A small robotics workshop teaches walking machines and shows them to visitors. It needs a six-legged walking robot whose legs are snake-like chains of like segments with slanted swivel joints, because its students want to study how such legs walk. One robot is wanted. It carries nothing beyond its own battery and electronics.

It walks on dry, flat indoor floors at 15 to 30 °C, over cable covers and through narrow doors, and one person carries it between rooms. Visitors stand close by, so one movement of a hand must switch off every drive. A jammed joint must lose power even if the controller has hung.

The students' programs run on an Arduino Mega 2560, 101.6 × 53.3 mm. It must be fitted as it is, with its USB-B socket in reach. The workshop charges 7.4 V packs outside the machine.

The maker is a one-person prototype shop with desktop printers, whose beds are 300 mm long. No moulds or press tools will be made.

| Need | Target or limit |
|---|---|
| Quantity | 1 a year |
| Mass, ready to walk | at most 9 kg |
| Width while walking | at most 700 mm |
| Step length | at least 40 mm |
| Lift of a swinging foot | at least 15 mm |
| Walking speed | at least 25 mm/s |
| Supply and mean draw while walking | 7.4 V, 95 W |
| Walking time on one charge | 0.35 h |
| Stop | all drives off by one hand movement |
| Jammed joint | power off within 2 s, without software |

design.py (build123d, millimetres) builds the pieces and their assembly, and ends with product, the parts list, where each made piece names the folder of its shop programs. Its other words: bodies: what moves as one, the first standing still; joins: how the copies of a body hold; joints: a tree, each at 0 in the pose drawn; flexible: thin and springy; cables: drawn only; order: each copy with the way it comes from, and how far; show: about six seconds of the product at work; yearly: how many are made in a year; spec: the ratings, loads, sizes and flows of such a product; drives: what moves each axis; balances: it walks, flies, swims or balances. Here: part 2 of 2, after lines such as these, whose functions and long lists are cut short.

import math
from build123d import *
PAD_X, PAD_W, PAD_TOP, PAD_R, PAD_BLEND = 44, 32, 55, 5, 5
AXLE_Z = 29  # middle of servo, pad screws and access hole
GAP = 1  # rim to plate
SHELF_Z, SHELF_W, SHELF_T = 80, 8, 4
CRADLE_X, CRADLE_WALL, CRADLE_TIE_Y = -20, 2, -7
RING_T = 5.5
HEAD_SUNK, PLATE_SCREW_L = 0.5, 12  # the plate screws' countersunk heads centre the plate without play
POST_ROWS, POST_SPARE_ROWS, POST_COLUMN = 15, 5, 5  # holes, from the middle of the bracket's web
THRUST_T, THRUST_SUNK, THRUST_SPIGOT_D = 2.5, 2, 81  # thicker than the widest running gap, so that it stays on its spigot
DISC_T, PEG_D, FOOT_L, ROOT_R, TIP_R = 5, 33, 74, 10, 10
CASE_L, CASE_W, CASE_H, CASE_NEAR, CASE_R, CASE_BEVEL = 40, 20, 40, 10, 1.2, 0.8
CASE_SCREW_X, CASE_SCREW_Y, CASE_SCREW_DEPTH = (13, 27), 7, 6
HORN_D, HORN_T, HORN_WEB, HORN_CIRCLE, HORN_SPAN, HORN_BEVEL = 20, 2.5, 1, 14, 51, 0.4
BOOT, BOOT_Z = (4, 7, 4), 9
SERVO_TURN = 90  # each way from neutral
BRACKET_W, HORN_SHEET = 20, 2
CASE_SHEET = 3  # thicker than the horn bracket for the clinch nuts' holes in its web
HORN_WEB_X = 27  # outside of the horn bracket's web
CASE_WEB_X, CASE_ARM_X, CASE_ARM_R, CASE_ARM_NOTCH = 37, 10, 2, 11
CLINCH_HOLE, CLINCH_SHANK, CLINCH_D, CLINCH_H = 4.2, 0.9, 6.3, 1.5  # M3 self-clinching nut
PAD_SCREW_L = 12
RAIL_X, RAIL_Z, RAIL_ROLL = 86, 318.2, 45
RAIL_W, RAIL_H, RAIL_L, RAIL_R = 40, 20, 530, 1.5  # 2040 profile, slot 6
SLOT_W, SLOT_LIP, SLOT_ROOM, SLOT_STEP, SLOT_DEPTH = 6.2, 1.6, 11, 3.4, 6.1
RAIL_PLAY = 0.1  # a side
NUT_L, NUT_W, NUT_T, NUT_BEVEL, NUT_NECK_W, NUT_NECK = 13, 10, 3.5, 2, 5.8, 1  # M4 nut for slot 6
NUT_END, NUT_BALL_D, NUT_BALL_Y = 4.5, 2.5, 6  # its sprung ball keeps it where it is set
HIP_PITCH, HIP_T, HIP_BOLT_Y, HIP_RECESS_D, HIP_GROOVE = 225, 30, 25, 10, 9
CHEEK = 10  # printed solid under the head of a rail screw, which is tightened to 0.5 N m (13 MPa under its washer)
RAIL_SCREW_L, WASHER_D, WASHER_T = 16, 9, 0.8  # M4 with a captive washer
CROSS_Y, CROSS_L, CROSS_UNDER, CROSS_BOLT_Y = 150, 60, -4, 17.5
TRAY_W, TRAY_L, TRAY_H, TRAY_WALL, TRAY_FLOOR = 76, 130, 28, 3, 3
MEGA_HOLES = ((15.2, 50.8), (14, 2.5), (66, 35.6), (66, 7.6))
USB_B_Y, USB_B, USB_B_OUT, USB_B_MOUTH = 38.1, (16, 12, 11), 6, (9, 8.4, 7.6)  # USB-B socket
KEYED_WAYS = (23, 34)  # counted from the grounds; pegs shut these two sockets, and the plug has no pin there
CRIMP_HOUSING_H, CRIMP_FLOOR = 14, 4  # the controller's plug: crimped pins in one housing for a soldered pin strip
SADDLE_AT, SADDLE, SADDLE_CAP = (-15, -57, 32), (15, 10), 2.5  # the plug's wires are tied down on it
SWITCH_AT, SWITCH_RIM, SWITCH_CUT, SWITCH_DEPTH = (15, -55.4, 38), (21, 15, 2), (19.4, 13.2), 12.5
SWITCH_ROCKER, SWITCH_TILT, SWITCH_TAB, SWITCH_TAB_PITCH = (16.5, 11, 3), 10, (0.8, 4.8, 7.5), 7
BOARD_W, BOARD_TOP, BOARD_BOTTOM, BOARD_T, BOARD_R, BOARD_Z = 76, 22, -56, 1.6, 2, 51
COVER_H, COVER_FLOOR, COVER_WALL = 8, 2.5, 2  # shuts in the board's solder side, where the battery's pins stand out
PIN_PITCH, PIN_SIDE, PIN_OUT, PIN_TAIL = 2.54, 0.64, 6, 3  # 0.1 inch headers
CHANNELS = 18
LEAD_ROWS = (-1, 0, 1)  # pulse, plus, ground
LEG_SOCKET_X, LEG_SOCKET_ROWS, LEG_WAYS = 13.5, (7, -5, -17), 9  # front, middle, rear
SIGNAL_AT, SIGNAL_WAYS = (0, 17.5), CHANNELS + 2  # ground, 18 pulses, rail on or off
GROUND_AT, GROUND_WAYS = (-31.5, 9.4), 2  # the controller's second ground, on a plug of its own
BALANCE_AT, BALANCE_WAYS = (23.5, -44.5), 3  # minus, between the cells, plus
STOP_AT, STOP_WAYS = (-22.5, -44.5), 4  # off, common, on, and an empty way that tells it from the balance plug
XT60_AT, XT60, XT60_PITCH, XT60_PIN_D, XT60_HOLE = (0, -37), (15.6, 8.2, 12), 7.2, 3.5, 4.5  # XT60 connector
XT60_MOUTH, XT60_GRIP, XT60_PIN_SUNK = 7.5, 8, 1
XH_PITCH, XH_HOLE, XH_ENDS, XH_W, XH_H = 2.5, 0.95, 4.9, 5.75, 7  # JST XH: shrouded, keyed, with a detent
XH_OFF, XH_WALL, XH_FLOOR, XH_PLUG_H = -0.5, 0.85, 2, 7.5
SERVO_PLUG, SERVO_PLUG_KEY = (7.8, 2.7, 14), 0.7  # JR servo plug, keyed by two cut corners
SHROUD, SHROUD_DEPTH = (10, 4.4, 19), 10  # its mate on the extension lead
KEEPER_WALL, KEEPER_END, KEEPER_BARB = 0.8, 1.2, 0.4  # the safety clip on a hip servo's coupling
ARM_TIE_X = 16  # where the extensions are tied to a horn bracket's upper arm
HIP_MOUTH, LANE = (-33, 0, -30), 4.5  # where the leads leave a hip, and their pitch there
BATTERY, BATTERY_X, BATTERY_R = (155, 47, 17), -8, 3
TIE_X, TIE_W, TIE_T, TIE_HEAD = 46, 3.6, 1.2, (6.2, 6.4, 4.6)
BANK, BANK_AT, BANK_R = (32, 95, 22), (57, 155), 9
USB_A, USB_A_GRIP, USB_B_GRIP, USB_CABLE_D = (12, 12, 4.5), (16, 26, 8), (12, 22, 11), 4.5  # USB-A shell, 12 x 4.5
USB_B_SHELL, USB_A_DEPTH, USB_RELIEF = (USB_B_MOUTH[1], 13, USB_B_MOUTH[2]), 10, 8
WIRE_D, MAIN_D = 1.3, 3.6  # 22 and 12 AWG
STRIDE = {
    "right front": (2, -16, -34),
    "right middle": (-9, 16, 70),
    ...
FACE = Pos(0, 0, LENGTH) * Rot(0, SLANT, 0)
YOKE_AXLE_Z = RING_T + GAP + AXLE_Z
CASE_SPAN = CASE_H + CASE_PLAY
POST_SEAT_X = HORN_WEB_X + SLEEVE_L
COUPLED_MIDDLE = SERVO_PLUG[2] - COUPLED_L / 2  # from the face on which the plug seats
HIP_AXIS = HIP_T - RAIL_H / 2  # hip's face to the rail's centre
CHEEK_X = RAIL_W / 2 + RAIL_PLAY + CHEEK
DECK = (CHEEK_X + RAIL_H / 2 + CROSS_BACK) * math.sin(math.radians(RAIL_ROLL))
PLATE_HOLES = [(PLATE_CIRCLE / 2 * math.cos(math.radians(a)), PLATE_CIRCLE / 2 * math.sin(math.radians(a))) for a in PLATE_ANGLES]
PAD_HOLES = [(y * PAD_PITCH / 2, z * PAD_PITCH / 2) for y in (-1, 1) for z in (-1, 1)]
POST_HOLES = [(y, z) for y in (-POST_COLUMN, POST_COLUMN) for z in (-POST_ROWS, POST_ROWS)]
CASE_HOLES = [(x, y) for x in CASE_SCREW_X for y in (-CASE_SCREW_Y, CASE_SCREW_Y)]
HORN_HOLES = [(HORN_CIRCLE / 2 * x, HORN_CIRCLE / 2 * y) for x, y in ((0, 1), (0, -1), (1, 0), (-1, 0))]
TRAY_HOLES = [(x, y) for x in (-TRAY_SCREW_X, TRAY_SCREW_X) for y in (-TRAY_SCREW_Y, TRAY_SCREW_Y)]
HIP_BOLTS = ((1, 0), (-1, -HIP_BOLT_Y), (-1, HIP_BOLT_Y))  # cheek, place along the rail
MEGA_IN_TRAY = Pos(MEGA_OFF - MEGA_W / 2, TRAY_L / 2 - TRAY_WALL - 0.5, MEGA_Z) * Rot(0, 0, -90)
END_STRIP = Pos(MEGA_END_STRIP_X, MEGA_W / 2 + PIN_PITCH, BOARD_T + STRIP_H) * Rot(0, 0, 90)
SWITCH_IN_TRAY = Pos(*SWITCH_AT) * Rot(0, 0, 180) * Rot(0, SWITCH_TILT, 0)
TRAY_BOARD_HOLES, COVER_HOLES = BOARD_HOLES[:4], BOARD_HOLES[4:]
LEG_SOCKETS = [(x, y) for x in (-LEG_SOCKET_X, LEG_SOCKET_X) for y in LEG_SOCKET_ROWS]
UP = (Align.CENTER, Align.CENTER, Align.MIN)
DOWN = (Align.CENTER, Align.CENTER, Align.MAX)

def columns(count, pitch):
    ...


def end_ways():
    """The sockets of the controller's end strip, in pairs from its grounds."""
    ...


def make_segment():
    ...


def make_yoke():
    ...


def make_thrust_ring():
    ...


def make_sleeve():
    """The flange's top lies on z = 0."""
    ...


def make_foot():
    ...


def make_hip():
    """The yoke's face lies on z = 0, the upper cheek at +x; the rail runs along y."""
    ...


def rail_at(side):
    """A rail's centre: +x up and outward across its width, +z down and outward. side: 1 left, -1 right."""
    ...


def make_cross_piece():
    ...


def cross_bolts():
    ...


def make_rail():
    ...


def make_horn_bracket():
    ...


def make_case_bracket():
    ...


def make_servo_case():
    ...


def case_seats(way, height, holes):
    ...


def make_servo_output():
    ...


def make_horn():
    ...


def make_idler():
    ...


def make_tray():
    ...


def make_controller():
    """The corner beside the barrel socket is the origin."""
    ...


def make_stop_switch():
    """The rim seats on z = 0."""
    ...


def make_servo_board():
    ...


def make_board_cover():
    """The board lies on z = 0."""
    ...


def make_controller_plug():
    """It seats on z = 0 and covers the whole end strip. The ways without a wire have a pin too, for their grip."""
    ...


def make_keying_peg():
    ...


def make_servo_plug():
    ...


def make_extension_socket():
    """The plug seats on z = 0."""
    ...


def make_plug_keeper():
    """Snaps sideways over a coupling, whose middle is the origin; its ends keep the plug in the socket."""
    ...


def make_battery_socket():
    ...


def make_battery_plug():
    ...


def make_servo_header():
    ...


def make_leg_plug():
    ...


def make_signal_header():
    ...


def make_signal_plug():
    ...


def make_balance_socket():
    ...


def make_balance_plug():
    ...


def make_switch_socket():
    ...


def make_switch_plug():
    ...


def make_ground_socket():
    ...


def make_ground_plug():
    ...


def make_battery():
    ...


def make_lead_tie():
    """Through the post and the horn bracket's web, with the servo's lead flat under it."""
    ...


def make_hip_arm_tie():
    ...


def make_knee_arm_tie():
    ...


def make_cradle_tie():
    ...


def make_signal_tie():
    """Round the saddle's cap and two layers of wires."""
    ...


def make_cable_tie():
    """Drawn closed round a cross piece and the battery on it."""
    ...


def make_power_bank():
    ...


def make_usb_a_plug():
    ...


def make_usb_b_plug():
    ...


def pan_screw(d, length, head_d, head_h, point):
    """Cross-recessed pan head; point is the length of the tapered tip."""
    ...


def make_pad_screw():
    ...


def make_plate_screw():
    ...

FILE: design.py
def make_rail_screw():
    """ISO 7380 M4x16 with a captive washer, whose underside is the origin."""
    d, head_d, head_h, key = 4, 7.6, 2.2, 2.5
    top = WASHER_T + head_h
    with BuildPart() as screw:
        with BuildSketch(Plane.XZ):
            with BuildLine():
                Polyline((key * 0.7, top), (0, top), (0, WASHER_T), (head_d / 2, WASHER_T), (head_d / 2, WASHER_T + 0.35))
                RadiusArc((head_d / 2, WASHER_T + 0.35), (key * 0.7, top), -d)
            make_face()
        revolve(axis=Axis.Z)
        Cylinder(WASHER_D / 2, WASHER_T, align=UP)
        Cylinder(d / 2, RAIL_SCREW_L - WASHER_T, align=DOWN)
        with BuildSketch(Plane.XY.offset(top)):
            RegularPolygon(key / 2, 6, major_radius=False)
        extrude(amount=-0.7 * head_h, mode=Mode.SUBTRACT)
    return screw.part


def make_clinch_nut():
    with BuildPart() as nut:
        Cylinder(CLINCH_D / 2, CLINCH_H, align=UP)
        Cylinder(CLINCH_HOLE / 2, CLINCH_SHANK, align=DOWN)
        Hole(3 / 2)
    return nut.part


def make_slot_nut():
    """The shoulders bear under the slot's lips on z = 0; the slot runs along y."""
    half = [(NUT_W / 2 - NUT_BEVEL, -NUT_T), (NUT_W / 2, NUT_BEVEL - NUT_T), (NUT_W / 2, 0), (NUT_NECK_W / 2, 0), (NUT_NECK_W / 2, NUT_NECK)]
    with BuildPart() as nut:
        with BuildSketch(Plane.XZ.offset(NUT_END)):
            Polygon(*half, *[(-x, z) for x, z in half[::-1]], align=None)
        extrude(amount=-NUT_L)
        with Locations((0, NUT_BALL_Y, SLOT_LIP - SLOT_DEPTH + NUT_BALL_D / 2)):
            Sphere(NUT_BALL_D / 2)
        Hole(4 / 2)
    return nut.part


# Places
FRAME = Pos(0, 0, RAIL_Z)
ROWS = {"front": -HIP_PITCH, "middle": 0, "rear": HIP_PITCH}
SIDES = {"right": -1, "left": 1}
JOINTS, LINKS = ("hip", "knee", "ankle"), ("upper", "middle", "lower")
LEGS = list(STRIDE)
X, Y, Z, BACK, UNDER = (1, 0, 0), (0, 1, 0), (0, 0, 1), (-1, 0, 0), (0, 0, -1)
LOOPS = {  # the three leads of a leg, from its hip to the servo board
    "right front": ((-46, -230, 2), (-48, -228, 34), (-44, -203, 56), (-33, -170, 63), (-28, -125, 62), (-22, -60, 46), (-16, 10, 50)),
    "right middle": ((-36, -4, -18), (-20, -35, -42), (-10, -70, -70), (-10, -50, -92), (-10, -5, -80), (-12, 4, -30), (-13, 16, 30)),
    "right rear": ((-38, 222, -18), (-18, 216, -52), (-2, 212, -84), (-5, 196, -99), (-10, 184, -66), (-11, 165, -22), (-12, 90, -20), (-13, 42, -12), (-13, 28, 18)),
    "left front": ((40, -222, -6), (22, -212, 20), (10, -194, 51), (6, -168, 64), (6, -125, 63), (8, -60, 52), (12, 10, 54)),
    "left middle": ((36, -4, -18), (24, -40, -42), (14, -85, -66), (12, -70, -88), (12, -15, -72), (12, 0, -25), (13, 16, 30)),
    "left rear": ((48, 226, 0), (66, 244, 28), (98, 272, 24), (120, 279, 4), (98, 282, -12), (56, 274, -16), (24, 225, -24), (14, 165, -20), (12, 90, -20), (13, 42, -12), (13, 28, 18)),
}


def spot(place, x, y, z):
    return (place * Pos(x, y, z)).position


def heading(place, way):
    return spot(place, *way) - place.position


def lay(points, first, last, spans=None):
    """Places along a flat lead, with x across its wires: they follow its bends, and twist from first to last, over so many spans or all."""
    planes, across = [], first
    for i, at in enumerate(points):
        along = (points[min(i + 1, len(points) - 1)] - points[max(i - 1, 0)]).normalized()
        across -= along * across.dot(along)
        planes.append(Plane(at, across, along))
    twist = math.degrees(math.atan2(last.dot(planes[-1].y_dir), last.dot(planes[-1].x_dir)))
    return [plane.location * Rot(0, 0, twist * min(1, i / (spans or len(points) - 1))) for i, plane in enumerate(planes)]


def in_loop(loop):
    """The hip servo's coupling hangs in the loop's second span, beside the other two leads."""
    start, end = loop[1], loop[2]
    between = Plane((start.position + end.position) / 2, heading(start, X), start.position - end.position)
    return between.location * Pos(LANE + SHROUD[0] / 2 + 3 * KEEPER_WALL, 0, 0)


hips = [FRAME * Pos(0, ROWS[leg.split()[1]], 0) * rail_at(SIDES[leg.split()[0]]) * Pos(0, 0, HIP_AXIS) for leg in LEGS]
yokes, segments, feet = [], [], []
for face, angles in zip(hips, STRIDE.values()):
    for angle in angles:
        yokes.append(face)
        segments.append(face * Pos(0, 0, RING_T + GAP) * Rot(0, 0, 180 + angle))
        face = segments[-1] * FACE
    feet.append(face)
horns = [place * Pos(0, 0, YOKE_AXLE_Z) for place in yokes]
cases = [place * Pos(0, 0, AXLE_Z) for place in segments]
lead_ties = [place * Pos(0, 0, -POST_SPARE_ROWS) for place in horns]
thrust_rings = [place * Pos(0, 0, RING_T - THRUST_SUNK) for place in yokes]
upright_tie = lambda at, along: Plane(at, Z, along).location
arm_ties = [place * upright_tie((ARM_TIE_X, 0, HORN_SPAN / 2 + HORN_SHEET), X) for place in horns]
CRADLED = [k for k in range(CHANNELS) if k % 3]  # the knees' and ankles' servos are plugged in inside the segment before them
cradle_ties = [segments[k - 1] * upright_tie((CRADLE_X, CRADLE_TIE_Y, SHELF_Z), Y) for k in CRADLED]
crosses = [FRAME * Pos(0, y, 0) for y in (-CROSS_Y, CROSS_Y)]
rails = [FRAME * rail_at(side) * Rot(90, 0, 0) for side in SIDES.values()]
tray = crosses[1] * Pos(0, 0, DECK)
mega = tray * MEGA_IN_TRAY
switch = tray * SWITCH_IN_TRAY
signal_tie = tray * upright_tie(SADDLE_AT, Y)
board = crosses[1] * Pos(0, -TRAY_L / 2 - COVER_H, BOARD_Z) * Rot(90, 0, 0)
board_top = board * Pos(0, 0, BOARD_T)
leg_plugs = [board_top * Pos(*at, XH_FLOOR) for at in LEG_SOCKETS]
signal_plug, ground_plug, balance_plug, switch_plug = (board_top * Pos(*at, XH_FLOOR) for at in (SIGNAL_AT, GROUND_AT, BALANCE_AT, STOP_AT))
battery_socket = board_top * Pos(*XT60_AT, 0) * Rot(0, 0, 90)
battery_plug = battery_socket * Pos(0, 0, XT60[2])
controller_plug = mega * END_STRIP
keying_pegs = [controller_plug * Pos(end_ways()[way]) for way in KEYED_WAYS]
loops = [lay([spot(hip, *HIP_MOUTH), *[spot(FRAME, *at) for at in LOOPS[leg]], spot(plug, 0, 0, 3 * XH_PLUG_H)], heading(hip, Y), heading(plug, X), 3)
         for leg, hip, plug in zip(LEGS, hips, leg_plugs)]
IN_CRADLE = Pos(CRADLE_X, -COUPLED_MIDDLE, SHELF_Z + SHROUD[1] / 2) * Rot(-90, 0, 0)
couplings = [segments[k - 1] * IN_CRADLE if k in CRADLED else in_loop(loops[k // 3]) for k in range(CHANNELS)]
keepers = [place * Pos(0, 0, COUPLED_MIDDLE) for place in couplings[::3]]
battery = crosses[0] * Pos(BATTERY_X, 0, DECK)
bank = FRAME * Pos(*BANK_AT, DECK)
usb_a = bank * Pos(0, BANK[1] / 2 - USB_A_DEPTH, BANK[2] / 2)
usb_b = mega * Pos(USB_B_MOUTH[0] - USB_B_OUT, USB_B_Y, BOARD_T + USB_B[2] / 2) * Rot(0, 0, 90)
facing_x = lambda x, y, z: Pos(x, y, z) * Rot(0, 90, 0)
plate_screws = [place * Pos(x, y, top - HEAD_SUNK) for plates, top in ((yokes, RING_T), (feet, DISC_T)) for place in plates for x, y in PLATE_HOLES]
post_screws = [place * facing_x(POST_SEAT_X, y, z) for place in horns for y, z in POST_HOLES]
pad_screws = [place * facing_x(PAD_X, y, z) for place in cases for y, z in PAD_HOLES]
webs = [(place, HORN_WEB_X - HORN_SHEET, POST_HOLES) for place in horns] + [(place, CASE_WEB_X - CASE_SHEET, PAD_HOLES) for place in cases]
clinch_nuts = [place * Pos(x, y, z) * Rot(0, -90, 0) for place, x, holes in webs for y, z in holes]
disc_screws = [place * seat for place in horns for way in (1, -1) for seat in case_seats(way, HORN_SPAN / 2 + HORN_SHEET, HORN_HOLES[:2])]
horn_screws = [place * case_seats(-1, HORN_SPAN / 2, [(0, 0)])[0] for place in horns]
# Two screws an arm would slip under the hip's tilt, so all four holes take one
case_screws = [place * seat for place in cases for way in (1, -1) for seat in case_seats(way, CASE_SPAN / 2 + CASE_SHEET, CASE_HOLES)]
rail_screws = [place * Pos(cheek * CHEEK_X, y, -HIP_AXIS) * Rot(0, cheek * 90, 0) for place in hips for cheek, y in HIP_BOLTS]
rail_screws += [place * rail_at(side) * bolt for place in crosses for side in SIDES.values() for bolt in cross_bolts()]
slot_nuts = [place * Pos(0, 0, -CHEEK - RAIL_PLAY - SLOT_LIP) for place in rail_screws]
tray_screws = [tray * Pos(x, y, TRAY_FLOOR) for x, y in TRAY_HOLES]
board_screws = [mega * Pos(x, y, BOARD_T) for x, y in MEGA_HOLES] + [board_top * Pos(x, y, 0) for x, y in COVER_HOLES]
cover_screws = [board_top * Pos(x, y, 0) for x, y in TRAY_BOARD_HOLES]

if __name__ == "__main__":
    segment, yoke, foot, hip, cross_piece, rail = make_segment(), make_yoke(), make_foot(), make_hip(), make_cross_piece(), make_rail()
    horn_bracket, case_bracket = make_horn_bracket(), make_case_bracket()
    servo_case, servo_output, horn, idler = make_servo_case(), make_servo_output(), make_horn(), make_idler()
    tapping_screw, long_tapping_screw = pan_screw(2.9, 9.5, 5.5, 2.4, 2.3), pan_screw(2.9, 16, 5.5, 2.4, 2.3)
    m3x6, m2x8 = pan_screw(3, 6, 5.6, 2.4, 0.35), pan_screw(2, 8, 4, 1.6, 0.25)
    pad_screw, plate_screw, rail_screw, slot_nut, clinch_nut = make_pad_screw(), make_plate_screw(), make_rail_screw(), make_slot_nut(), make_clinch_nut()
    servo_plug, extension_socket, servo_header, leg_plug = make_servo_plug(), make_extension_socket(), make_servo_header(), make_leg_plug()
    lead_tie, hip_arm_tie, knee_arm_tie, cradle_tie, cable_tie = make_lead_tie(), make_hip_arm_tie(), make_knee_arm_tie(), make_cradle_tie(), make_cable_tie()
    thrust_ring, sleeve, plug_keeper, keying_peg = make_thrust_ring(), make_sleeve(), make_plug_keeper(), make_keying_peg()
    assembly = Compound(children=[
        *[place * cross_piece for place in crosses],  # Cross piece
        *[place * rail for place in rails],  # Rail
        *[place * hip for place in hips],  # Hip
        *[place * yoke for place in yokes],  # Yoke
        *[place * thrust_ring for place in thrust_rings],  # Thrust ring
        *[place * segment for place in segments],  # Segment
        *[place * foot for place in feet],  # Foot
        *[place * horn_bracket for place in horns],  # Horn bracket
        *[place * case_bracket for place in cases],  # Case bracket
        *[place * clinch_nut for place in clinch_nuts],  # Clinch nut
        *[place * servo_case for place in cases],  # Servo case
        *[place * servo_output for place in horns],  # Servo output
        *[place * horn for place in horns],  # Servo horn
        *[place * idler for place in horns],  # Idler disc
        *[place * m3x6 for place in horn_screws],  # Horn screw, thread lock
        *[place * m3x6 for place in disc_screws],  # Disc screw, thread lock
        *[place * m2x8 for place in case_screws],  # Case screw, thread lock
        *[place * sleeve for place in post_screws + pad_screws],  # Sleeve
        *[place * pad_screw for place in post_screws],  # Post screw, nylon patch
        *[place * pad_screw for place in pad_screws],  # Pad screw, nylon patch
        *[place * plate_screw for place in plate_screws],  # Plate screw
        *[place * rail_screw for place in rail_screws],  # Rail screw, nylon patch
        *[place * slot_nut for place in slot_nuts],  # Slot nut
        *[place * lead_tie for place in lead_ties],  # Lead tie
        *[place * hip_arm_tie for place in arm_ties[::3]],  # Hip arm tie
        *[place * knee_arm_tie for place in arm_ties[1::3]],  # Knee arm tie
        *[place * cradle_tie for place in cradle_ties],  # Cradle tie
        *[place * plug_keeper for place in keepers],  # Plug keeper
        *[place * servo_plug for place in couplings],  # Servo plug
        *[place * extension_socket for place in couplings],  # Extension socket
        tray * make_tray(),  # Controller tray-1
        *[place * tapping_screw for place in tray_screws],  # Tray screw
        mega * make_controller(),  # Controller-1
        switch * make_stop_switch(),  # Stop switch-1
        board * make_servo_board(),  # Servo board-1
        board * make_board_cover(),  # Board cover-1
        *[place * tapping_screw for place in board_screws],  # Board screw
        *[place * long_tapping_screw for place in cover_screws],  # Cover screw
        *[board_top * Pos(*at, 0) * servo_header for at in LEG_SOCKETS],  # Servo header
        board_top * Pos(*SIGNAL_AT, 0) * make_signal_header(),  # Signal header-1
        battery_socket * make_battery_socket(),  # Battery socket-1
        board_top * Pos(*BALANCE_AT, 0) * make_balance_socket(),  # Balance socket-1
        board_top * Pos(*STOP_AT, 0) * make_switch_socket(),  # Switch socket-1
        board_top * Pos(*GROUND_AT, 0) * make_ground_socket(),  # Ground socket-1
        *[place * keying_peg for place in keying_pegs],  # Keying peg
        controller_plug * make_controller_plug(),  # Controller plug-1
        signal_tie * make_signal_tie(),  # Signal tie-1
        *[place * leg_plug for place in leg_plugs],  # Leg plug
        signal_plug * make_signal_plug(),  # Signal plug-1
        ground_plug * make_ground_plug(),  # Ground plug-1
        battery_plug * make_battery_plug(),  # Battery plug-1
        balance_plug * make_balance_plug(),  # Balance plug-1
        switch_plug * make_switch_plug(),  # Switch plug-1
        battery * make_battery(),  # Battery-1
        *[crosses[0] * Pos(x, 0, 0) * cable_tie for x in (-TIE_X, TIE_X)],  # Cable tie
        bank * make_power_bank(),  # Power bank-1
        usb_a * make_usb_a_plug(),  # USB A plug-1
        usb_b * make_usb_b_plug(),  # USB B plug-1
    ])


def copies(name, k, each=1):
    """The names of the k-th set of copies."""
    return [f"{name}-{each * k + i + 1}" for i in range(each)]


def point(place):
    return [round(v, 3) for v in place.position]


def toward(place, way):
    return [round(v, 6) for v in heading(place, way)]


def put(names, place, way, travel):
    return {"put": names, "from": toward(place, way), "travel": travel}


moving = [f"{leg} {link}" for leg in LEGS for link in LINKS]
holding = [moving[k - 1] if k % 3 else "frame" for k in range(CHANNELS)]
axes = [f"{leg} {joint}" for leg in LEGS for joint in JOINTS]
neutral = [angle for angles in STRIDE.values() for angle in angles]
bodies = {name: [] for name in ["frame", *moving]}
for k in range(CHANNELS):
    for name, each in (("Yoke", 1), ("Thrust ring", 1), ("Plate screw", 3), ("Horn bracket", 1), ("Post screw, nylon patch", 4), ("Servo output", 1), ("Servo horn", 1),
                       ("Horn screw, thread lock", 1), ("Idler disc", 1), ("Disc screw, thread lock", 4), ("Lead tie", 1), ("Servo plug", 1), ("Extension socket", 1)):
        bodies[holding[k]] += copies(name, k, each)
    for name, each in (("Segment", 1), ("Pad screw, nylon patch", 4), ("Case bracket", 1), ("Case screw, thread lock", 8), ("Servo case", 1)):
        bodies[moving[k]] += copies(name, k, each)
    for name in ("Clinch nut", "Sleeve"):
        bodies[holding[k]] += copies(name, k, 4)
        bodies[moving[k]] += copies(name, CHANNELS + k, 4)
for i, k in enumerate(CRADLED):
    bodies[holding[k]] += copies("Cradle tie", i)
for n, leg in enumerate(LEGS):
    bodies[f"{leg} upper"] += copies("Knee arm tie", n)
    bodies[f"{leg} lower"] += copies("Foot", n) + copies("Plate screw", CHANNELS + n, 3)


def bracket_steps(name, k, place, first):
    return {"group": f"{name.lower()} {k + 1}", "steps": [{"put": copies(name, k)}, put(copies("Clinch nut", first + k, 4), place, BACK, 5)]}


def servo_steps(k):
    return {"group": f"servo {k + 1}", "steps": [
        {"put": [f"{name}-{k + 1}" for name in ("Servo case", "Servo output", "Servo horn", "Idler disc")]},
        put([f"@case bracket {k + 1}"], cases[k], X, 30),
        put(copies("Case screw, thread lock", 2 * k, 4), cases[k], Z, 12),
        put(copies("Case screw, thread lock", 2 * k + 1, 4), cases[k], UNDER, 12),
        put([f"@horn bracket {k + 1}"], horns[k], X, 45),
        put(copies("Horn screw, thread lock", k), horns[k], UNDER, 12),
        put(copies("Disc screw, thread lock", 2 * k, 2), horns[k], Z, 12),
        put(copies("Disc screw, thread lock", 2 * k + 1, 2), horns[k], UNDER, 12),
    ]}


def coupling_steps(k):
    steps = [{"put": copies("Extension socket", k)}, put(copies("Servo plug", k), couplings[k], Z, 15)]
    if k not in CRADLED:
        steps += [put(copies("Plug keeper", k // 3), couplings[k], (0, -1, 0), 10)]
    return {"group": f"coupling {k + 1}", "steps": steps}


def cradle_steps(k):
    way_out = [toward(segments[k - 1], (0, 0, 2 * SHROUD[1])), toward(yokes[k], (0, 0, 30))]
    return [{"put": [f"@coupling {k + 1}"], "path": way_out}, {"put": copies("Cradle tie", CRADLED.index(k)), "in_place": "tied"}]


def leg_steps(n):
    # The extensions of the joints further out are laid in each yoke's open duct, shut in by the horn bracket, tied to its arm, and slipped into the segment's eye.
    # A servo's plug is passed through its yoke's keyhole, coupled and tied in the cradle before the yoke goes on. The order lists no cables
    steps = [{"put": copies("Hip", n)}]
    for k, arm_tie_names in zip(range(3 * n, 3 * n + 3), (copies("Hip arm tie", n), copies("Knee arm tie", n), [])):
        steps += cradle_steps(k) if k in CRADLED else []
        steps += [
            put(copies("Yoke", k), yokes[k], Z, 20),
            put(copies("Plate screw", k, 3), yokes[k], Z, 15),
            put(copies("Thrust ring", k), yokes[k], Z, 65),
            put([f"@servo {k + 1}"], yokes[k], Z, 65),
            put(copies("Sleeve", k, 4), yokes[k], X, 12),
            put(copies("Post screw, nylon patch", k, 4), yokes[k], X, 18),
            {"put": copies("Lead tie", k) + arm_tie_names, "in_place": "tied"},
            put(copies("Segment", k), yokes[k], Z, 65),
            put(copies("Sleeve", CHANNELS + k, 4), segments[k], X, 10),
            put(copies("Pad screw, nylon patch", k, 4), segments[k], X, 15),
        ]
    steps += [put(copies("Foot", n), feet[n], Z, 20), put(copies("Plate screw", CHANNELS + n, 3), feet[n], Z, 15)]
    return [*map(servo_steps, range(3 * n, 3 * n + 3)), {"group": f"{LEGS[n]} leg", "steps": steps}]


def rail_steps(r, side):
    """The nuts slide in from the rear end, the furthest first, and their balls hold them at their measured places."""
    nuts = sorted((place.position.Y, i) for i, place in enumerate(slot_nuts) if place.position.X * side > 0)
    slid = [{"put": [f"Slot nut-{i + 1}"], "from": [0, 1, 0], "travel": round(RAIL_L / 2 - y + NUT_L)} for y, i in nuts]
    return {"group": f"rail {r + 1}", "steps": [{"put": copies("Rail", r)}, *slid]}


def screw_steps(first, last):
    return [put([f"Rail screw, nylon patch-{i + 1}"], rail_screws[i], Z, 20) for i in range(first, last)]


plugged = [*zip(copies("Leg plug", 0, len(LEGS)), copies("Servo header", 0, len(LEGS))), ("Signal plug-1", "Signal header-1"), ("Ground plug-1", "Ground socket-1"),
           ("Switch plug-1", "Switch socket-1"), ("Balance plug-1", "Balance socket-1"), ("Battery plug-1", "Battery socket-1")]
order = [bracket_steps("Horn bracket", k, horns[k], 0) for k in range(CHANNELS)]
order += [bracket_steps("Case bracket", k, cases[k], CHANNELS) for k in range(CHANNELS)]
order += [coupling_steps(k) for k in range(CHANNELS)]
order += [step for n in range(len(LEGS)) for step in leg_steps(n)]
order += [rail_steps(r, side) for r, side in enumerate(SIDES.values())]
order += [{"group": "board", "steps": [{"put": ["Servo board-1"]}, *[put([socket], board, Z, 10) for _, socket in plugged],
                                       put(["Board cover-1"], board, UNDER, 10), put(copies("Board screw", 2, 2), board, Z, 15)]}]
order += [{"put": copies("Cross piece", 0, 2)}]
order += [put([f"@rail {r + 1}"], rail_at(side), Z, 30) for r, side in enumerate(SIDES.values())]
order += screw_steps(len(HIP_BOLTS) * len(LEGS), len(rail_screws))
for n, leg in enumerate(LEGS):
    order += [put([f"@{leg} leg"], hips[n], Z, 40), *screw_steps(3 * n, 3 * n + 3), put([f"@coupling {3 * n + 1}"], couplings[3 * n], UNDER, 10)]
order += [
    put(["Controller tray-1"], tray, Z, 20),
    put(copies("Tray screw", 0, 4), tray, Z, 40),
    {"put": ["Controller-1"], "path": [[0, -USB_B_OUT, 0], [0, 0, 30]]},
    put(copies("Board screw", 0, 4), tray, Z, 30),
    put(["Stop switch-1"], switch, Z, 25),
    put(["@board"], board, Z, 15),
    put(copies("Cover screw", 0, 4), board, Z, 20),
    put(copies("Keying peg", 0, 2), tray, Z, 15),
    put(["Controller plug-1"], tray, Z, 15),
    {"put": ["Signal tie-1"], "in_place": "tied"},
    put(["Power bank-1"], tray, Z, 35),
    put(["USB A plug-1", "USB B plug-1"], tray, Y, 20),
    put(["Battery-1"], tray, Z, 25),
    {"put": copies("Cable tie", 0, 2), "in_place": "tied"},
    *[put([plug], board, Z, 15) for plug, _ in plugged],
]

# Electrics
# Supply: 7.4 V from the battery by 12 AWG leads and an XT60 plug to the servo board: up to 13 A walking, 23 A with all servos
#   at their rated torque, and 47 A for the moment that all stall.
# Servo rails, right and left: each feeds nine servos (23.4 A at stall) through a 25 A fuse and a transistor of its own.
#   Each servo's branch has a resettable fuse against a short circuit, which holds 2.6 A, so that the whole peak torque is supplied.
# Stall guard: each servo's current returns through a shunt of its own, and a comparator watches its mean over one second. At 1.6 A
#   (the rated torque takes 1.3 A) it latches both rails off, without the controller: a stalled servo is cut off within 1.5 s.
#   The green lamp goes out, and three seconds with the rocker off clear the latch.
# Stop: the red rocker above the tray reaches the board by three wires, and turns both rails off, and so all 18 drives.
# Protection: a chip on the board watches both cells by the balance lead, and opens two transistors in the minus line at 2.9 V a cell
#   or at a short circuit. The rocker's off contact resets it, so the pack's two plugs go in with the rocker off, in either order.
#   The pack is unplugged and charged on a balance charger: the robot has no charging input.
# Logic rail: 5 V, 0.1 A, from the power bank by the USB cable to the controller. The grounds meet by two wires, each on a plug of its own.
# The controller sends 18 pulse trains from D36 to D53, and reads on D35 whether the rails are on.
#   When they fail it stops the pulses; when they return it starts the legs one after another. All 21 wires are crimped, and tied to the tray.
# Each servo holds its own driver and potentiometer. Its lead (white pulse, red plus, black ground, 2.6 A at stall) is tied to its post,
#   with a bight that gives the joint's whole travel, and is plugged into an extension in the cradle behind its yoke, or under a keeper outside its hip.
#   No lead has a surplus: each is cut to its way (a hip's 190 mm, a knee's or ankle's 140 mm, extensions 310 to 900 mm), and its plug is crimped on anew.
#   An extension crosses each joint above it along the axis, where it only twists, from the segment's eye to a tie on the horn bracket,
#   and runs down the duct in the post: no lead slides. The three extensions of a leg end in one plug on the board.
LEAD_COLOURS = ("white plastic", "red plastic", "black plastic")
TIE_AT = (HORN_WEB_X - HORN_SHEET - WIRE_D / 2, 0, YOKE_AXLE_Z - POST_SPARE_ROWS)
# A servo's lead has 50 mm free from its boot to its tie, where either end of the travel takes 40
BIGHT_OUT, BIGHT = 9, ((29, 31, 63), (5, 31, 12), (TIE_AT[0], 0, 49))  # its curve's poles: out of the boot, and in a yoke
FROM_TIE = ((23.8, 0, 27.5), (18, 3, 21), (13.5, 10.5, 15), (11, 13, 8), (10, 13, 0))  # in a yoke, beside the servo's swing
TO_COUPLING = ((1, 17, 79), (-6, 25, 80), (-14, 26, 82), (-19, 20, 82))  # in a segment
FROM_COUPLING = ((-20, -17, 82), (-16, -24, 84), (-9, -22, 88), (-4, -12, 91), (-1, -3, 88))  # in a segment, to its eye
FROM_DUCT = ((26.5, 0, 7), (22, 0, 4.5), (15, 0, 3.5), (9, 0, 3), (5.7, 0, 1.6), (4.4, 0, -1.6))  # in a knee's yoke, under the horn, to the eye behind it
ARM_Z, AXIS_BEND = YOKE_AXLE_Z + HORN_SPAN / 2 + HORN_SHEET, 6  # the top of the horn bracket, and the radius in which a lead comes down on it
HIP_WAY = ((-12, -6), (-21, -6), (-25, -13), (-26, -22))  # x and z in a hip, round the rail's edge


def on(body, place, points):
    return [(body, spot(place, *at)) for at in points]


def laid(route, first, last):
    return list(zip([body for body, _ in route], lay([at for _, at in route], first, last)))


def in_housing(body, place, depths, pitch):
    """The stops at which the wires part for their contacts."""
    return [(body, place * Pos(0, 0, z), pitch) for z in depths]


def cable(d, finish, route, leaves, arrives):
    through = [[body, [round(v, 2) for v in at]] for body, at in route]
    return {"d": d, "finish": finish, "through": [[*through[0], leaves], *through[1:-1], [*through[-1], arrives]]}


def ribbon(start, run, end, leaves, arrives):
    stops = [*start, *[(body, place, WIRE_D) for body, place in run], *end]
    return [cable(WIRE_D, colour, [(body, spot(place, row * pitch, 0, 0)) for body, place, pitch in stops], leaves, arrives)
            for row, colour in zip(LEAD_ROWS, LEAD_COLOURS)]


def out_of_hip(k):
    """The hip's lead, the knee's and the ankle's lie side by side."""
    return on("frame", hips[k // 3], [(x, LANE * (1 - k % 3), z) for x, z in (*HIP_WAY, HIP_MOUTH[::2])])

def servo_lead(k):
    fixed, yoke, plug = holding[k], yokes[k], couplings[k]
    boot = [spot(cases[k], -CASE_NEAR - BOOT[0] - out, 0, BOOT_Z) for out in (0, BIGHT_OUT)]
    bight = Bezier(*boot, *[spot(yoke, x, math.copysign(y, neutral[k]), z) for x, y, z in (*BIGHT, TIE_AT)])
    flat = -heading(yoke, Y)
    run = laid([(fixed if i > 1 else moving[k], bight @ (i / 12)) for i in range(13)], heading(cases[k], Y), flat)
    route = on(fixed, yoke, [TIE_AT, *FROM_TIE])
    route += on(fixed, segments[k - 1], TO_COUPLING) if k % 3 else on(fixed, yoke, [(3, 11, -5.5)]) + out_of_hip(k)
    run += laid(route + on(fixed, plug, [(0, 0, SERVO_PLUG[2])]), flat, heading(plug, X))[1:-1]
    return ribbon([], run, in_housing(fixed, plug, (SERVO_PLUG[2], PIN_OUT), PIN_PITCH), toward(cases[k], BACK), toward(plug, UNDER))


def over_bracket(level):
    """In a yoke: from the joint's axis along the horn bracket's arm, round its corner and down the duct. At a hip the knee's lead lies on the ankle's."""
    off, aside = (level + 0.55) * WIRE_D, (level - 0.5) * WIRE_D
    top, x, corner = ARM_Z + off, HORN_WEB_X + off, 2 * HORN_SHEET + off
    quarter = [(1 - math.cos(a), 1 - math.sin(a)) for a in map(math.radians, (0, 30, 60, 90))]
    way = [(aside + u * AXIS_BEND, top + v * AXIS_BEND) for u, v in quarter] + [(ARM_TIE_X - 4, top), (ARM_TIE_X, top)]
    way += [(x - v * corner, top - u * corner) for u, v in quarter] + [(x, top - corner - drop) for drop in (4, 14, 26, 38, 47)]
    return [(x, 0, z) for x, z in way]


def extension(k):
    n, depth = divmod(k, 3)
    socket, back, level = couplings[k], SHROUD_DEPTH - SHROUD[2], 2 - depth
    route, across, run = on(holding[k], socket, [(0, 0, back)]), heading(socket, X), []
    for passed, j in enumerate(range(k - 1, 3 * n - 1, -1)):
        eye = on(moving[j], segments[j], [((0.5 - level) * WIRE_D, 0, z) for z in (SHELF_Z + 2, SHELF_Z - SHELF_T / 2, SHELF_Z - SHELF_T - 2)])
        route += on(moving[j], yokes[j + 1], FROM_DUCT) if passed else on(moving[j], segments[j], FROM_COUPLING)
        in_eye, flat = heading(segments[j], Y) * -(-1) ** passed, heading(yokes[j], Y) * (-1) ** passed
        duct = on(holding[j], yokes[j], over_bracket(level))
        run += laid(route + eye[:2], across, in_eye)[1:] + laid(eye[1:] + duct[:1], in_eye, flat)[1:-1] + laid(duct, flat, flat)
        route, across = duct[-1:], flat
    if depth:
        x, low = over_bracket(level)[-1][0], level * WIRE_D
        route += on("frame", hips[n], [(x, 0, 4), (x - 1, 0, -2 - low), (x - 7, 0, -5 - low), (10, 0, -5 - low)]) + out_of_hip(k)
        run += laid(route, across, heading(hips[n], Y))[1:-1]
    run += [("frame", place * Pos(LANE * (1 - depth), 0, 0)) for place in loops[n][0 if depth else 3:]]
    plug = leg_plugs[n] * Pos(len(LEAD_ROWS) * XH_PITCH * (1 - depth), 0, 0)
    start, end = in_housing(holding[k], socket, (-PIN_TAIL, back), PIN_PITCH), in_housing("frame", plug, (XH_PLUG_H, PIN_OUT - XH_FLOOR), XH_PITCH)
    return ribbon(start, run, end, toward(socket, UNDER), list(Y))


def into_xh(plug, ways, i):
    return [spot(plug, columns(ways, XH_PITCH)[i], 0, z) for z in (2 * XH_PLUG_H, XH_PLUG_H, PIN_OUT - XH_FLOOR)]


def on_frame(d, finish, route, leaves):
    return cable(d, finish, [("frame", at) for at in route], list(leaves), list(Y))


def signal_wire(i):
    """From way i of the controller's plug, under the tie on the saddle and over the board's top edge. The first two are the grounds."""
    column, layer = divmod(i, 2)
    crimp = [spot(controller_plug, *end_ways()[i], z) for z in (CRIMP_FLOOR, CRIMP_HOUSING_H)]
    ends = into_xh(signal_plug, SIGNAL_WAYS, i - 1) if i else into_xh(ground_plug, GROUND_WAYS, 0)
    tied = spot(tray, SADDLE_AT[0] + columns(SIGNAL_WAYS // 2 + 1, WIRE_D)[column], SADDLE_AT[1], SADDLE_AT[2] + (layer + 0.55) * WIRE_D)
    inward, outward, lift = tied.X - crimp[1].X, ends[0].X - tied.X, layer * WIRE_D
    arch = [crimp[1] + Vector(0.05 * inward, -1, 3 + lift), crimp[1] + Vector(0.3 * inward, -5 - lift, 5 + lift), tied + Vector(-0.15 * inward, 10, 3)]
    saddle = [tied + Vector(0, y, z) for y, z in ((4, 0.3), (0, 0), (-8, 0.3))]
    turn = (tied.Z + 3 - ends[0].Z) / 2
    fan = [tied + Vector(0.4 * outward, -21, 2)]
    fan += [ends[0] + Vector(-outward * a / 30, -turn * math.sin(a), turn * (1 - math.cos(a))) for a in map(math.radians, (180, 135, 90, 45))]
    return on_frame(WIRE_D, "black plastic" if i < 2 else "white plastic", crimp + arch + saddle + fan + ends, Z)


def switch_wire(i):
    """From a tab of the rocker, down its well and round the board's lower edge."""
    tab = spot(switch, -columns(3, SWITCH_TAB_PITCH)[i], 0, -SWITCH_DEPTH - SWITCH_TAB[2])
    mouth = spot(tray, SWITCH_AT[0] + columns(3, 2 * WIRE_D)[i], SWITCH_AT[1], 0)
    run = [spot(FRAME, x + i * WIRE_D, y, z) for x, y, z in ((2, 94, 22), (-18, 92, -4), (-24, 80, -11), (-25, 58, -9), (-25, 51, 0))]
    return on_frame(WIRE_D, "black plastic", [tab, tab - Vector(0, 0, SWITCH_TAB[2]), mouth, *run, *into_xh(switch_plug, STOP_WAYS, i)], UNDER)


def battery_lead(way, colour):
    bend = [spot(battery, BATTERY[0] / 2 + x, y - way * MAIN_D / 2, BATTERY[2] / 2 + way * MAIN_D / 2) for x, y in ((0, 4), (15, 18), (8, 42))]
    run = [spot(FRAME, x, y, z + way * MAIN_D / 2) for x, y, z in ((35, -70, 44), (2, -20, 34))]
    plug = [spot(battery_plug, way * XT60_PITCH / 2, 0, z) for z in (4 * XT60_GRIP, XT60_GRIP, -XT60_PIN_SUNK)]
    return on_frame(MAIN_D, colour, bend + run + plug, X)


def balance_wire(way, colour):
    bend = [spot(battery, BATTERY[0] / 2 + x, y - way * WIRE_D, BATTERY[2] / 2) for x, y in ((0, 13), (8, 20), (4, 40))]
    run = [spot(FRAME, x + way * WIRE_D, y, z) for x, y, z in ((50, -70, 40), (30, 10, 18))]
    return on_frame(WIRE_D, colour, bend + run + into_xh(balance_plug, BALANCE_WAYS, way + 1), X)


usb_route = [spot(usb_a, 0, USB_A[1] + USB_A_GRIP[1] + USB_RELIEF, 0), *[spot(FRAME, *at) for at in ((61, 275, 48), (60, 303, 39), (39, 318, 37), (18, 304, 47), (13, 278, 59))],
             spot(usb_b, 0, USB_B_SHELL[1] + USB_B_GRIP[1] + USB_RELIEF, 0)]
cables = [wire for k in range(CHANNELS) for wire in servo_lead(k) + extension(k)]
cables += [signal_wire(i) for i in range(SIGNAL_WAYS + 1)] + [switch_wire(i) for i in range(3)]
cables += [balance_wire(way, colour) for way, colour in zip((0, 1, -1), LEAD_COLOURS)]
cables += [battery_lead(1, "red plastic"), battery_lead(-1, "black plastic"), cable(USB_CABLE_D, "#3f5fc0 plastic", [("frame", at) for at in usb_route], list(Y), [0, -1, 0])]

# Tripod gait, as hip, knee and ankle. Four places on the floor lie in a straight line, 48 mm long; two are 22 mm above it.
STEP = ((-4, 0, -31), (8, 0, -41), (15, -2, -39), (13, -10, -25), (31, -14, -87), (-11, -20, -86))
HIGH_STEP = (70, -77, -63)  # spreads the feet to 680 mm
TRIPOD = ("right front", "left middle", "right rear")


def leg_angles(leg, phase):
    """A leg works to the side to which its ankle is turned; phase 0 sets it down ahead, and 3 is the end of its push."""
    if phase == "drawn":
        return STRIDE[leg]
    hand = -math.copysign(1, STRIDE[leg][-1])
    angles = HIGH_STEP if phase == "high" else STEP[phase if hand == SIDES[leg.split()[0]] else 3 - phase]
    return [hand * angle for angle in angles]


def step(first, second):
    angles = [angle for leg in LEGS for angle in leg_angles(leg, first if leg in TRIPOD else second)]
    return {"move": {axis: angle - drawn for axis, angle, drawn in zip(axes, angles, neutral)}, "seconds": 0.5}


cycle = [step((phase + 3) % len(STEP), phase) for phase in range(len(STEP))]
show = [step("drawn", "high"), step("drawn", 5), step("drawn", 0), *cycle[1:], *cycle[:2], step("drawn", 2), step("drawn", "drawn")]

SERVO = "digital robot servo LD-220MG, double-ended, with potentiometer, 180 deg, 7.4 V, 2 N m, 2.6 A"
tapped = lambda d, pitch, a, b: {"male": False, "d": d, "pitch": pitch, "from": list(a), "to": list(b)}
shank = lambda d, pitch, start, length: [{"male": True, "d": d, "pitch": pitch, "from": [0, 0, -start], "to": [0, 0, -length]}]
printed = lambda folder, material, colour: {"folder": folder, "material": material, "finish": f"{colour} plastic"}
bracket = lambda folder: {"folder": folder, "material": "aluminium 5052-H32", "finish": "aluminium"}
disc_threads = lambda way: [tapped(3, 0.5, (x, y, way * HORN_SPAN / 2), (x, y, way * (HORN_SPAN / 2 - HORN_T))) for x, y in HORN_HOLES]
xh_header = lambda ways: {"bought": f"JST XH connector B{ways}B-XH-A, keyed, for boards, 3 A", "material": "PA66", "finish": "white plastic", "grams": ways / 10}
xh_housing = lambda ways: {"bought": f"JST XH plug XHP-{ways}, keyed, {ways} contacts, 3 A", "material": "PA66", "finish": "white plastic", "grams": ways / 10}
ORANGE, GREY = "#ff7a0d", "#8f949e"
SMALL_TIE = {"bought": "cable tie 2.5 x 100, nylon, 80 N", "material": "pa66", "finish": f"{GREY} plastic", "grams": 0.2, "flexible": True}
PATCHED_SCREW = {"bought": "countersunk screw M3x12, cross recess, ISO 7046, with nylon patch", "material": "steel", "finish": "zinc steel", "grams": 0.65,
                 "threads": shank(3, 0.5, 1.7, PAD_SCREW_L)}

product = {
    "name": "Six-legged walking robot with slanted swivel joints",
    "yearly": 1,
    "pieces": {
        # In one charge a servo warms its pad to some 50 C, where PLA creeps under screws; PETG bears 70 C
        "Cross piece": printed("cross_piece", "PETG", ORANGE),
        "Rail": {"folder": "rail", "material": "aluminium 6063-T6", "finish": "aluminium"},
        "Hip": printed("hip", "PETG", ORANGE),
        "Yoke": printed("yoke", "PETG", GREY),
        "Thrust ring": {"folder": "thrust_ring", "material": "PTFE", "finish": f"{GREY} plastic"},  # the grade filled with glass and MoS2
        "Sleeve": {"folder": "sleeve", "material": "aluminium 6061-T6", "finish": "aluminium"},
        "Segment": printed("segment", "PETG", ORANGE),
        "Foot": printed("foot", "PLA", "black"),
        "Horn bracket": bracket("horn_bracket"),
        "Case bracket": bracket("case_bracket"),
        "Controller tray": printed("tray", "PETG", GREY),
        "Board cover": printed("board_cover", "PETG", GREY),
        "Servo board": {"folder": "servo_board", "material": "FR4", "finish": "#a03a2c plastic"},
        "Servo case": {"bought": SERVO, "material": "PA6-GF30", "finish": "black plastic", "grams": 60,
                       "threads": [tapped(2, 0.4, (x, y, way * CASE_H / 2), (x, y, way * (CASE_H / 2 - CASE_SCREW_DEPTH))) for x, y in CASE_HOLES for way in (1, -1)]},
        "Servo output": {"bought": SERVO, "material": "steel", "finish": "steel", "grams": 1.2,
                         "threads": [tapped(3, 0.5, (0, 0, HORN_WEB - HORN_SPAN / 2), (0, 0, HORN_WEB - HORN_SPAN / 2 + CASE_SCREW_DEPTH + 1))]},
        "Servo horn": {"bought": SERVO, "material": "aluminium", "finish": "aluminium", "grams": 2.5, "threads": disc_threads(-1)},
        "Idler disc": {"bought": SERVO, "material": "aluminium", "finish": "aluminium", "grams": 2.5, "threads": disc_threads(1)},
        "Clinch nut": {"bought": "CLINCH M3"},
        "Horn screw, thread lock": {"bought": "ISO7045 M3x6"},
        "Disc screw, thread lock": {"bought": "ISO7045 M3x6"},
        "Case screw, thread lock": {"bought": "ISO7045 M2x8"},
        # Screws that pass through PETG are bought with a dry locking patch: liquid thread lock would crack it
        "Post screw, nylon patch": PATCHED_SCREW,
        "Pad screw, nylon patch": PATCHED_SCREW,
        "Plate screw": {"bought": "countersunk thread-forming screw for plastics 3x12, cross recess", "material": "steel", "finish": "zinc steel", "grams": 0.55,
                        "threads": shank(3, -1.34, 1.7, PLATE_SCREW_L)},
        "Tray screw": {"bought": "TAPPING 2.9x9.5"},
        "Board screw": {"bought": "TAPPING 2.9x9.5"},
        "Cover screw": {"bought": "TAPPING 2.9x16"},
        "Rail screw, nylon patch": {"bought": "button head socket screw M4x16, ISO 7380, with captive washer and nylon patch", "material": "steel", "finish": "zinc steel", "grams": 2.2,
                                    "threads": shank(4, 0.7, 0, RAIL_SCREW_L - WASHER_T)},
        "Slot nut": {"bought": "T-slot nut M4 with spring ball, steel, for 20-series profile", "material": "mild steel", "finish": "zinc steel", "grams": 3,
                     "threads": [tapped(4, 0.7, (0, 0, NUT_NECK), (0, 0, -NUT_T))]},
        "Controller": {"bought": "microcontroller board Arduino Mega 2560, 5 V 0.5 W", "material": "FR4", "finish": "#1d3f8f plastic", "grams": 37},
        "Stop switch": {"bought": "rocker switch 21 x 15, snap-in, changeover, 6 A", "material": "PA66", "finish": "red plastic", "grams": 4},
        "Servo header": xh_header(LEG_WAYS),
        "Signal header": xh_header(SIGNAL_WAYS),
        "Ground socket": xh_header(GROUND_WAYS),
        "Balance socket": xh_header(BALANCE_WAYS),
        "Switch socket": xh_header(STOP_WAYS),
        "Leg plug": xh_housing(LEG_WAYS),
        "Signal plug": xh_housing(SIGNAL_WAYS),
        "Ground plug": xh_housing(GROUND_WAYS),
        "Balance plug": xh_housing(BALANCE_WAYS),
        "Switch plug": xh_housing(STOP_WAYS),
        "Battery socket": {"bought": "XT60 connector, male, for boards, 60 A", "material": "PA6", "finish": "yellow plastic", "grams": 3.5},
        "Battery plug": {"bought": "XT60 plug, female, 60 A", "material": "PA6", "finish": "yellow plastic", "grams": 3.5},
        "Controller plug": {"bought": "crimp plug, two rows of 18, 2.54 mm pitch, 34 male contacts, 3 A", "material": "PBT", "finish": "black plastic", "grams": 6},
        "Keying peg": {"bought": "keying peg for 2.54 mm sockets, nylon", "material": "PA66", "finish": "white plastic", "grams": 0.01},
        "Plug keeper": {"bought": "safety clip for JR servo couplings, nylon", "material": "PA66", "finish": "black plastic", "grams": 0.5, "flexible": True},
        "Servo plug": {"bought": "servo plug JR, keyed, 3 contacts, 2.54 mm, 3 A", "material": "PBT", "finish": "black plastic", "grams": 0.5},
        "Extension socket": {"bought": "servo extension cable's socket JR, keyed, 3 contacts, 2.54 mm, 3 A", "material": "PBT", "finish": "black plastic", "grams": 0.8},
        "Battery": {"bought": "lithium polymer battery pack 2S, 7.4 V 6 Ah, 25 C", "material": "lithium polymer", "finish": "#23266e plastic", "grams": 300},
        "Cable tie": {"bought": "cable tie 3.6 x 300, nylon, 180 N", "material": "pa66", "finish": "black plastic", "grams": 1.4, "flexible": True},
        **{name: SMALL_TIE for name in ("Lead tie", "Hip arm tie", "Knee arm tie", "Cradle tie", "Signal tie")},
        "Power bank": {"bought": "USB power bank with protection, 5 V 1 A, 9.6 Wh", "material": "ABS", "finish": "#e8384f plastic", "grams": 80},
        "USB A plug": {"bought": "USB plug, USB-A, moulded on its cable", "material": "PVC", "finish": "#3f5fc0 plastic", "grams": 7},
        "USB B plug": {"bought": "USB plug, USB-B, moulded on its cable", "material": "PVC", "finish": "#3f5fc0 plastic", "grams": 8},
    },
    "bodies": bodies,
    "joins": [
        *[[nut, f"Horn bracket-{k + 1}", "press"] for k in range(CHANNELS) for nut in copies("Clinch nut", k, 4)],
        *[[nut, f"Case bracket-{k + 1}", "press"] for k in range(CHANNELS) for nut in copies("Clinch nut", CHANNELS + k, 4)],
        *[[socket, "Servo board-1", "solder"] for _, socket in plugged],
        # The plugs hold by the spring of their contacts and pull off by hand
        *[[plug, socket, "press"] for plug, socket in plugged],
        *[[f"Servo plug-{k + 1}", f"Extension socket-{k + 1}", "press"] for k in range(CHANNELS)],
        ["Controller plug-1", "Controller-1", "press"],
        *[[peg, "Controller-1", "press"] for peg in copies("Keying peg", 0, 2)],
        *[[f"Plug keeper-{n + 1}", f"Extension socket-{3 * n + 1}", "snap"] for n in range(len(LEGS))],
        ["USB A plug-1", "Power bank-1", "press"],
        ["USB B plug-1", "Controller-1", "press"],
        ["Stop switch-1", "Controller tray-1", "snap"],
        ["Power bank-1", "Cross piece-2", "glue"],  # double-sided tape
        *[[tie, held, "tie"] for tie in copies("Cable tie", 0, 2) for held in ("Battery-1", "Cross piece-1")],
        *[[f"Lead tie-{k + 1}", f"{held}-{k + 1}", "tie"] for k in range(CHANNELS) for held in ("Yoke", "Horn bracket")],
        *[[f"{name}-{n + 1}", f"Horn bracket-{3 * n + i + 1}", "tie"] for n in range(len(LEGS)) for i, name in enumerate(("Hip arm tie", "Knee arm tie"))],
        *[[f"Cradle tie-{i + 1}", held, "tie"] for i, k in enumerate(CRADLED) for held in (f"Segment-{k}", f"Extension socket-{k + 1}")],
        ["Signal tie-1", "Controller tray-1", "tie"],
    ],
    "joints": [{"name": axes[k], "type": "hinge", "on": holding[k], "moves": moving[k], "at": point(horns[k]), "axis": toward(horns[k], Z),
                "range": [-SERVO_TURN - neutral[k], SERVO_TURN - neutral[k]]} for k in range(CHANNELS)],
    # Peak is the servo's stall torque, and rated an estimate at half of it; the gait asks for 0.95 N m at most, the thrust ring's friction included
    "drives": [{"joint": axes[k], "by": [f"Servo output-{k + 1}", f"Servo case-{k + 1}"], "rated": 1, "peak": 2, "speed": 375, "brake": False} for k in range(CHANNELS)],
    "balances": True,  # it walks on two tripods in turn, and may sink without power
    "cables": cables,
    "order": order,
    "show": show,
    "spec": {"grams": 7000, "volts": 7.4, "watts": 95, "run_hours": 0.35},
}
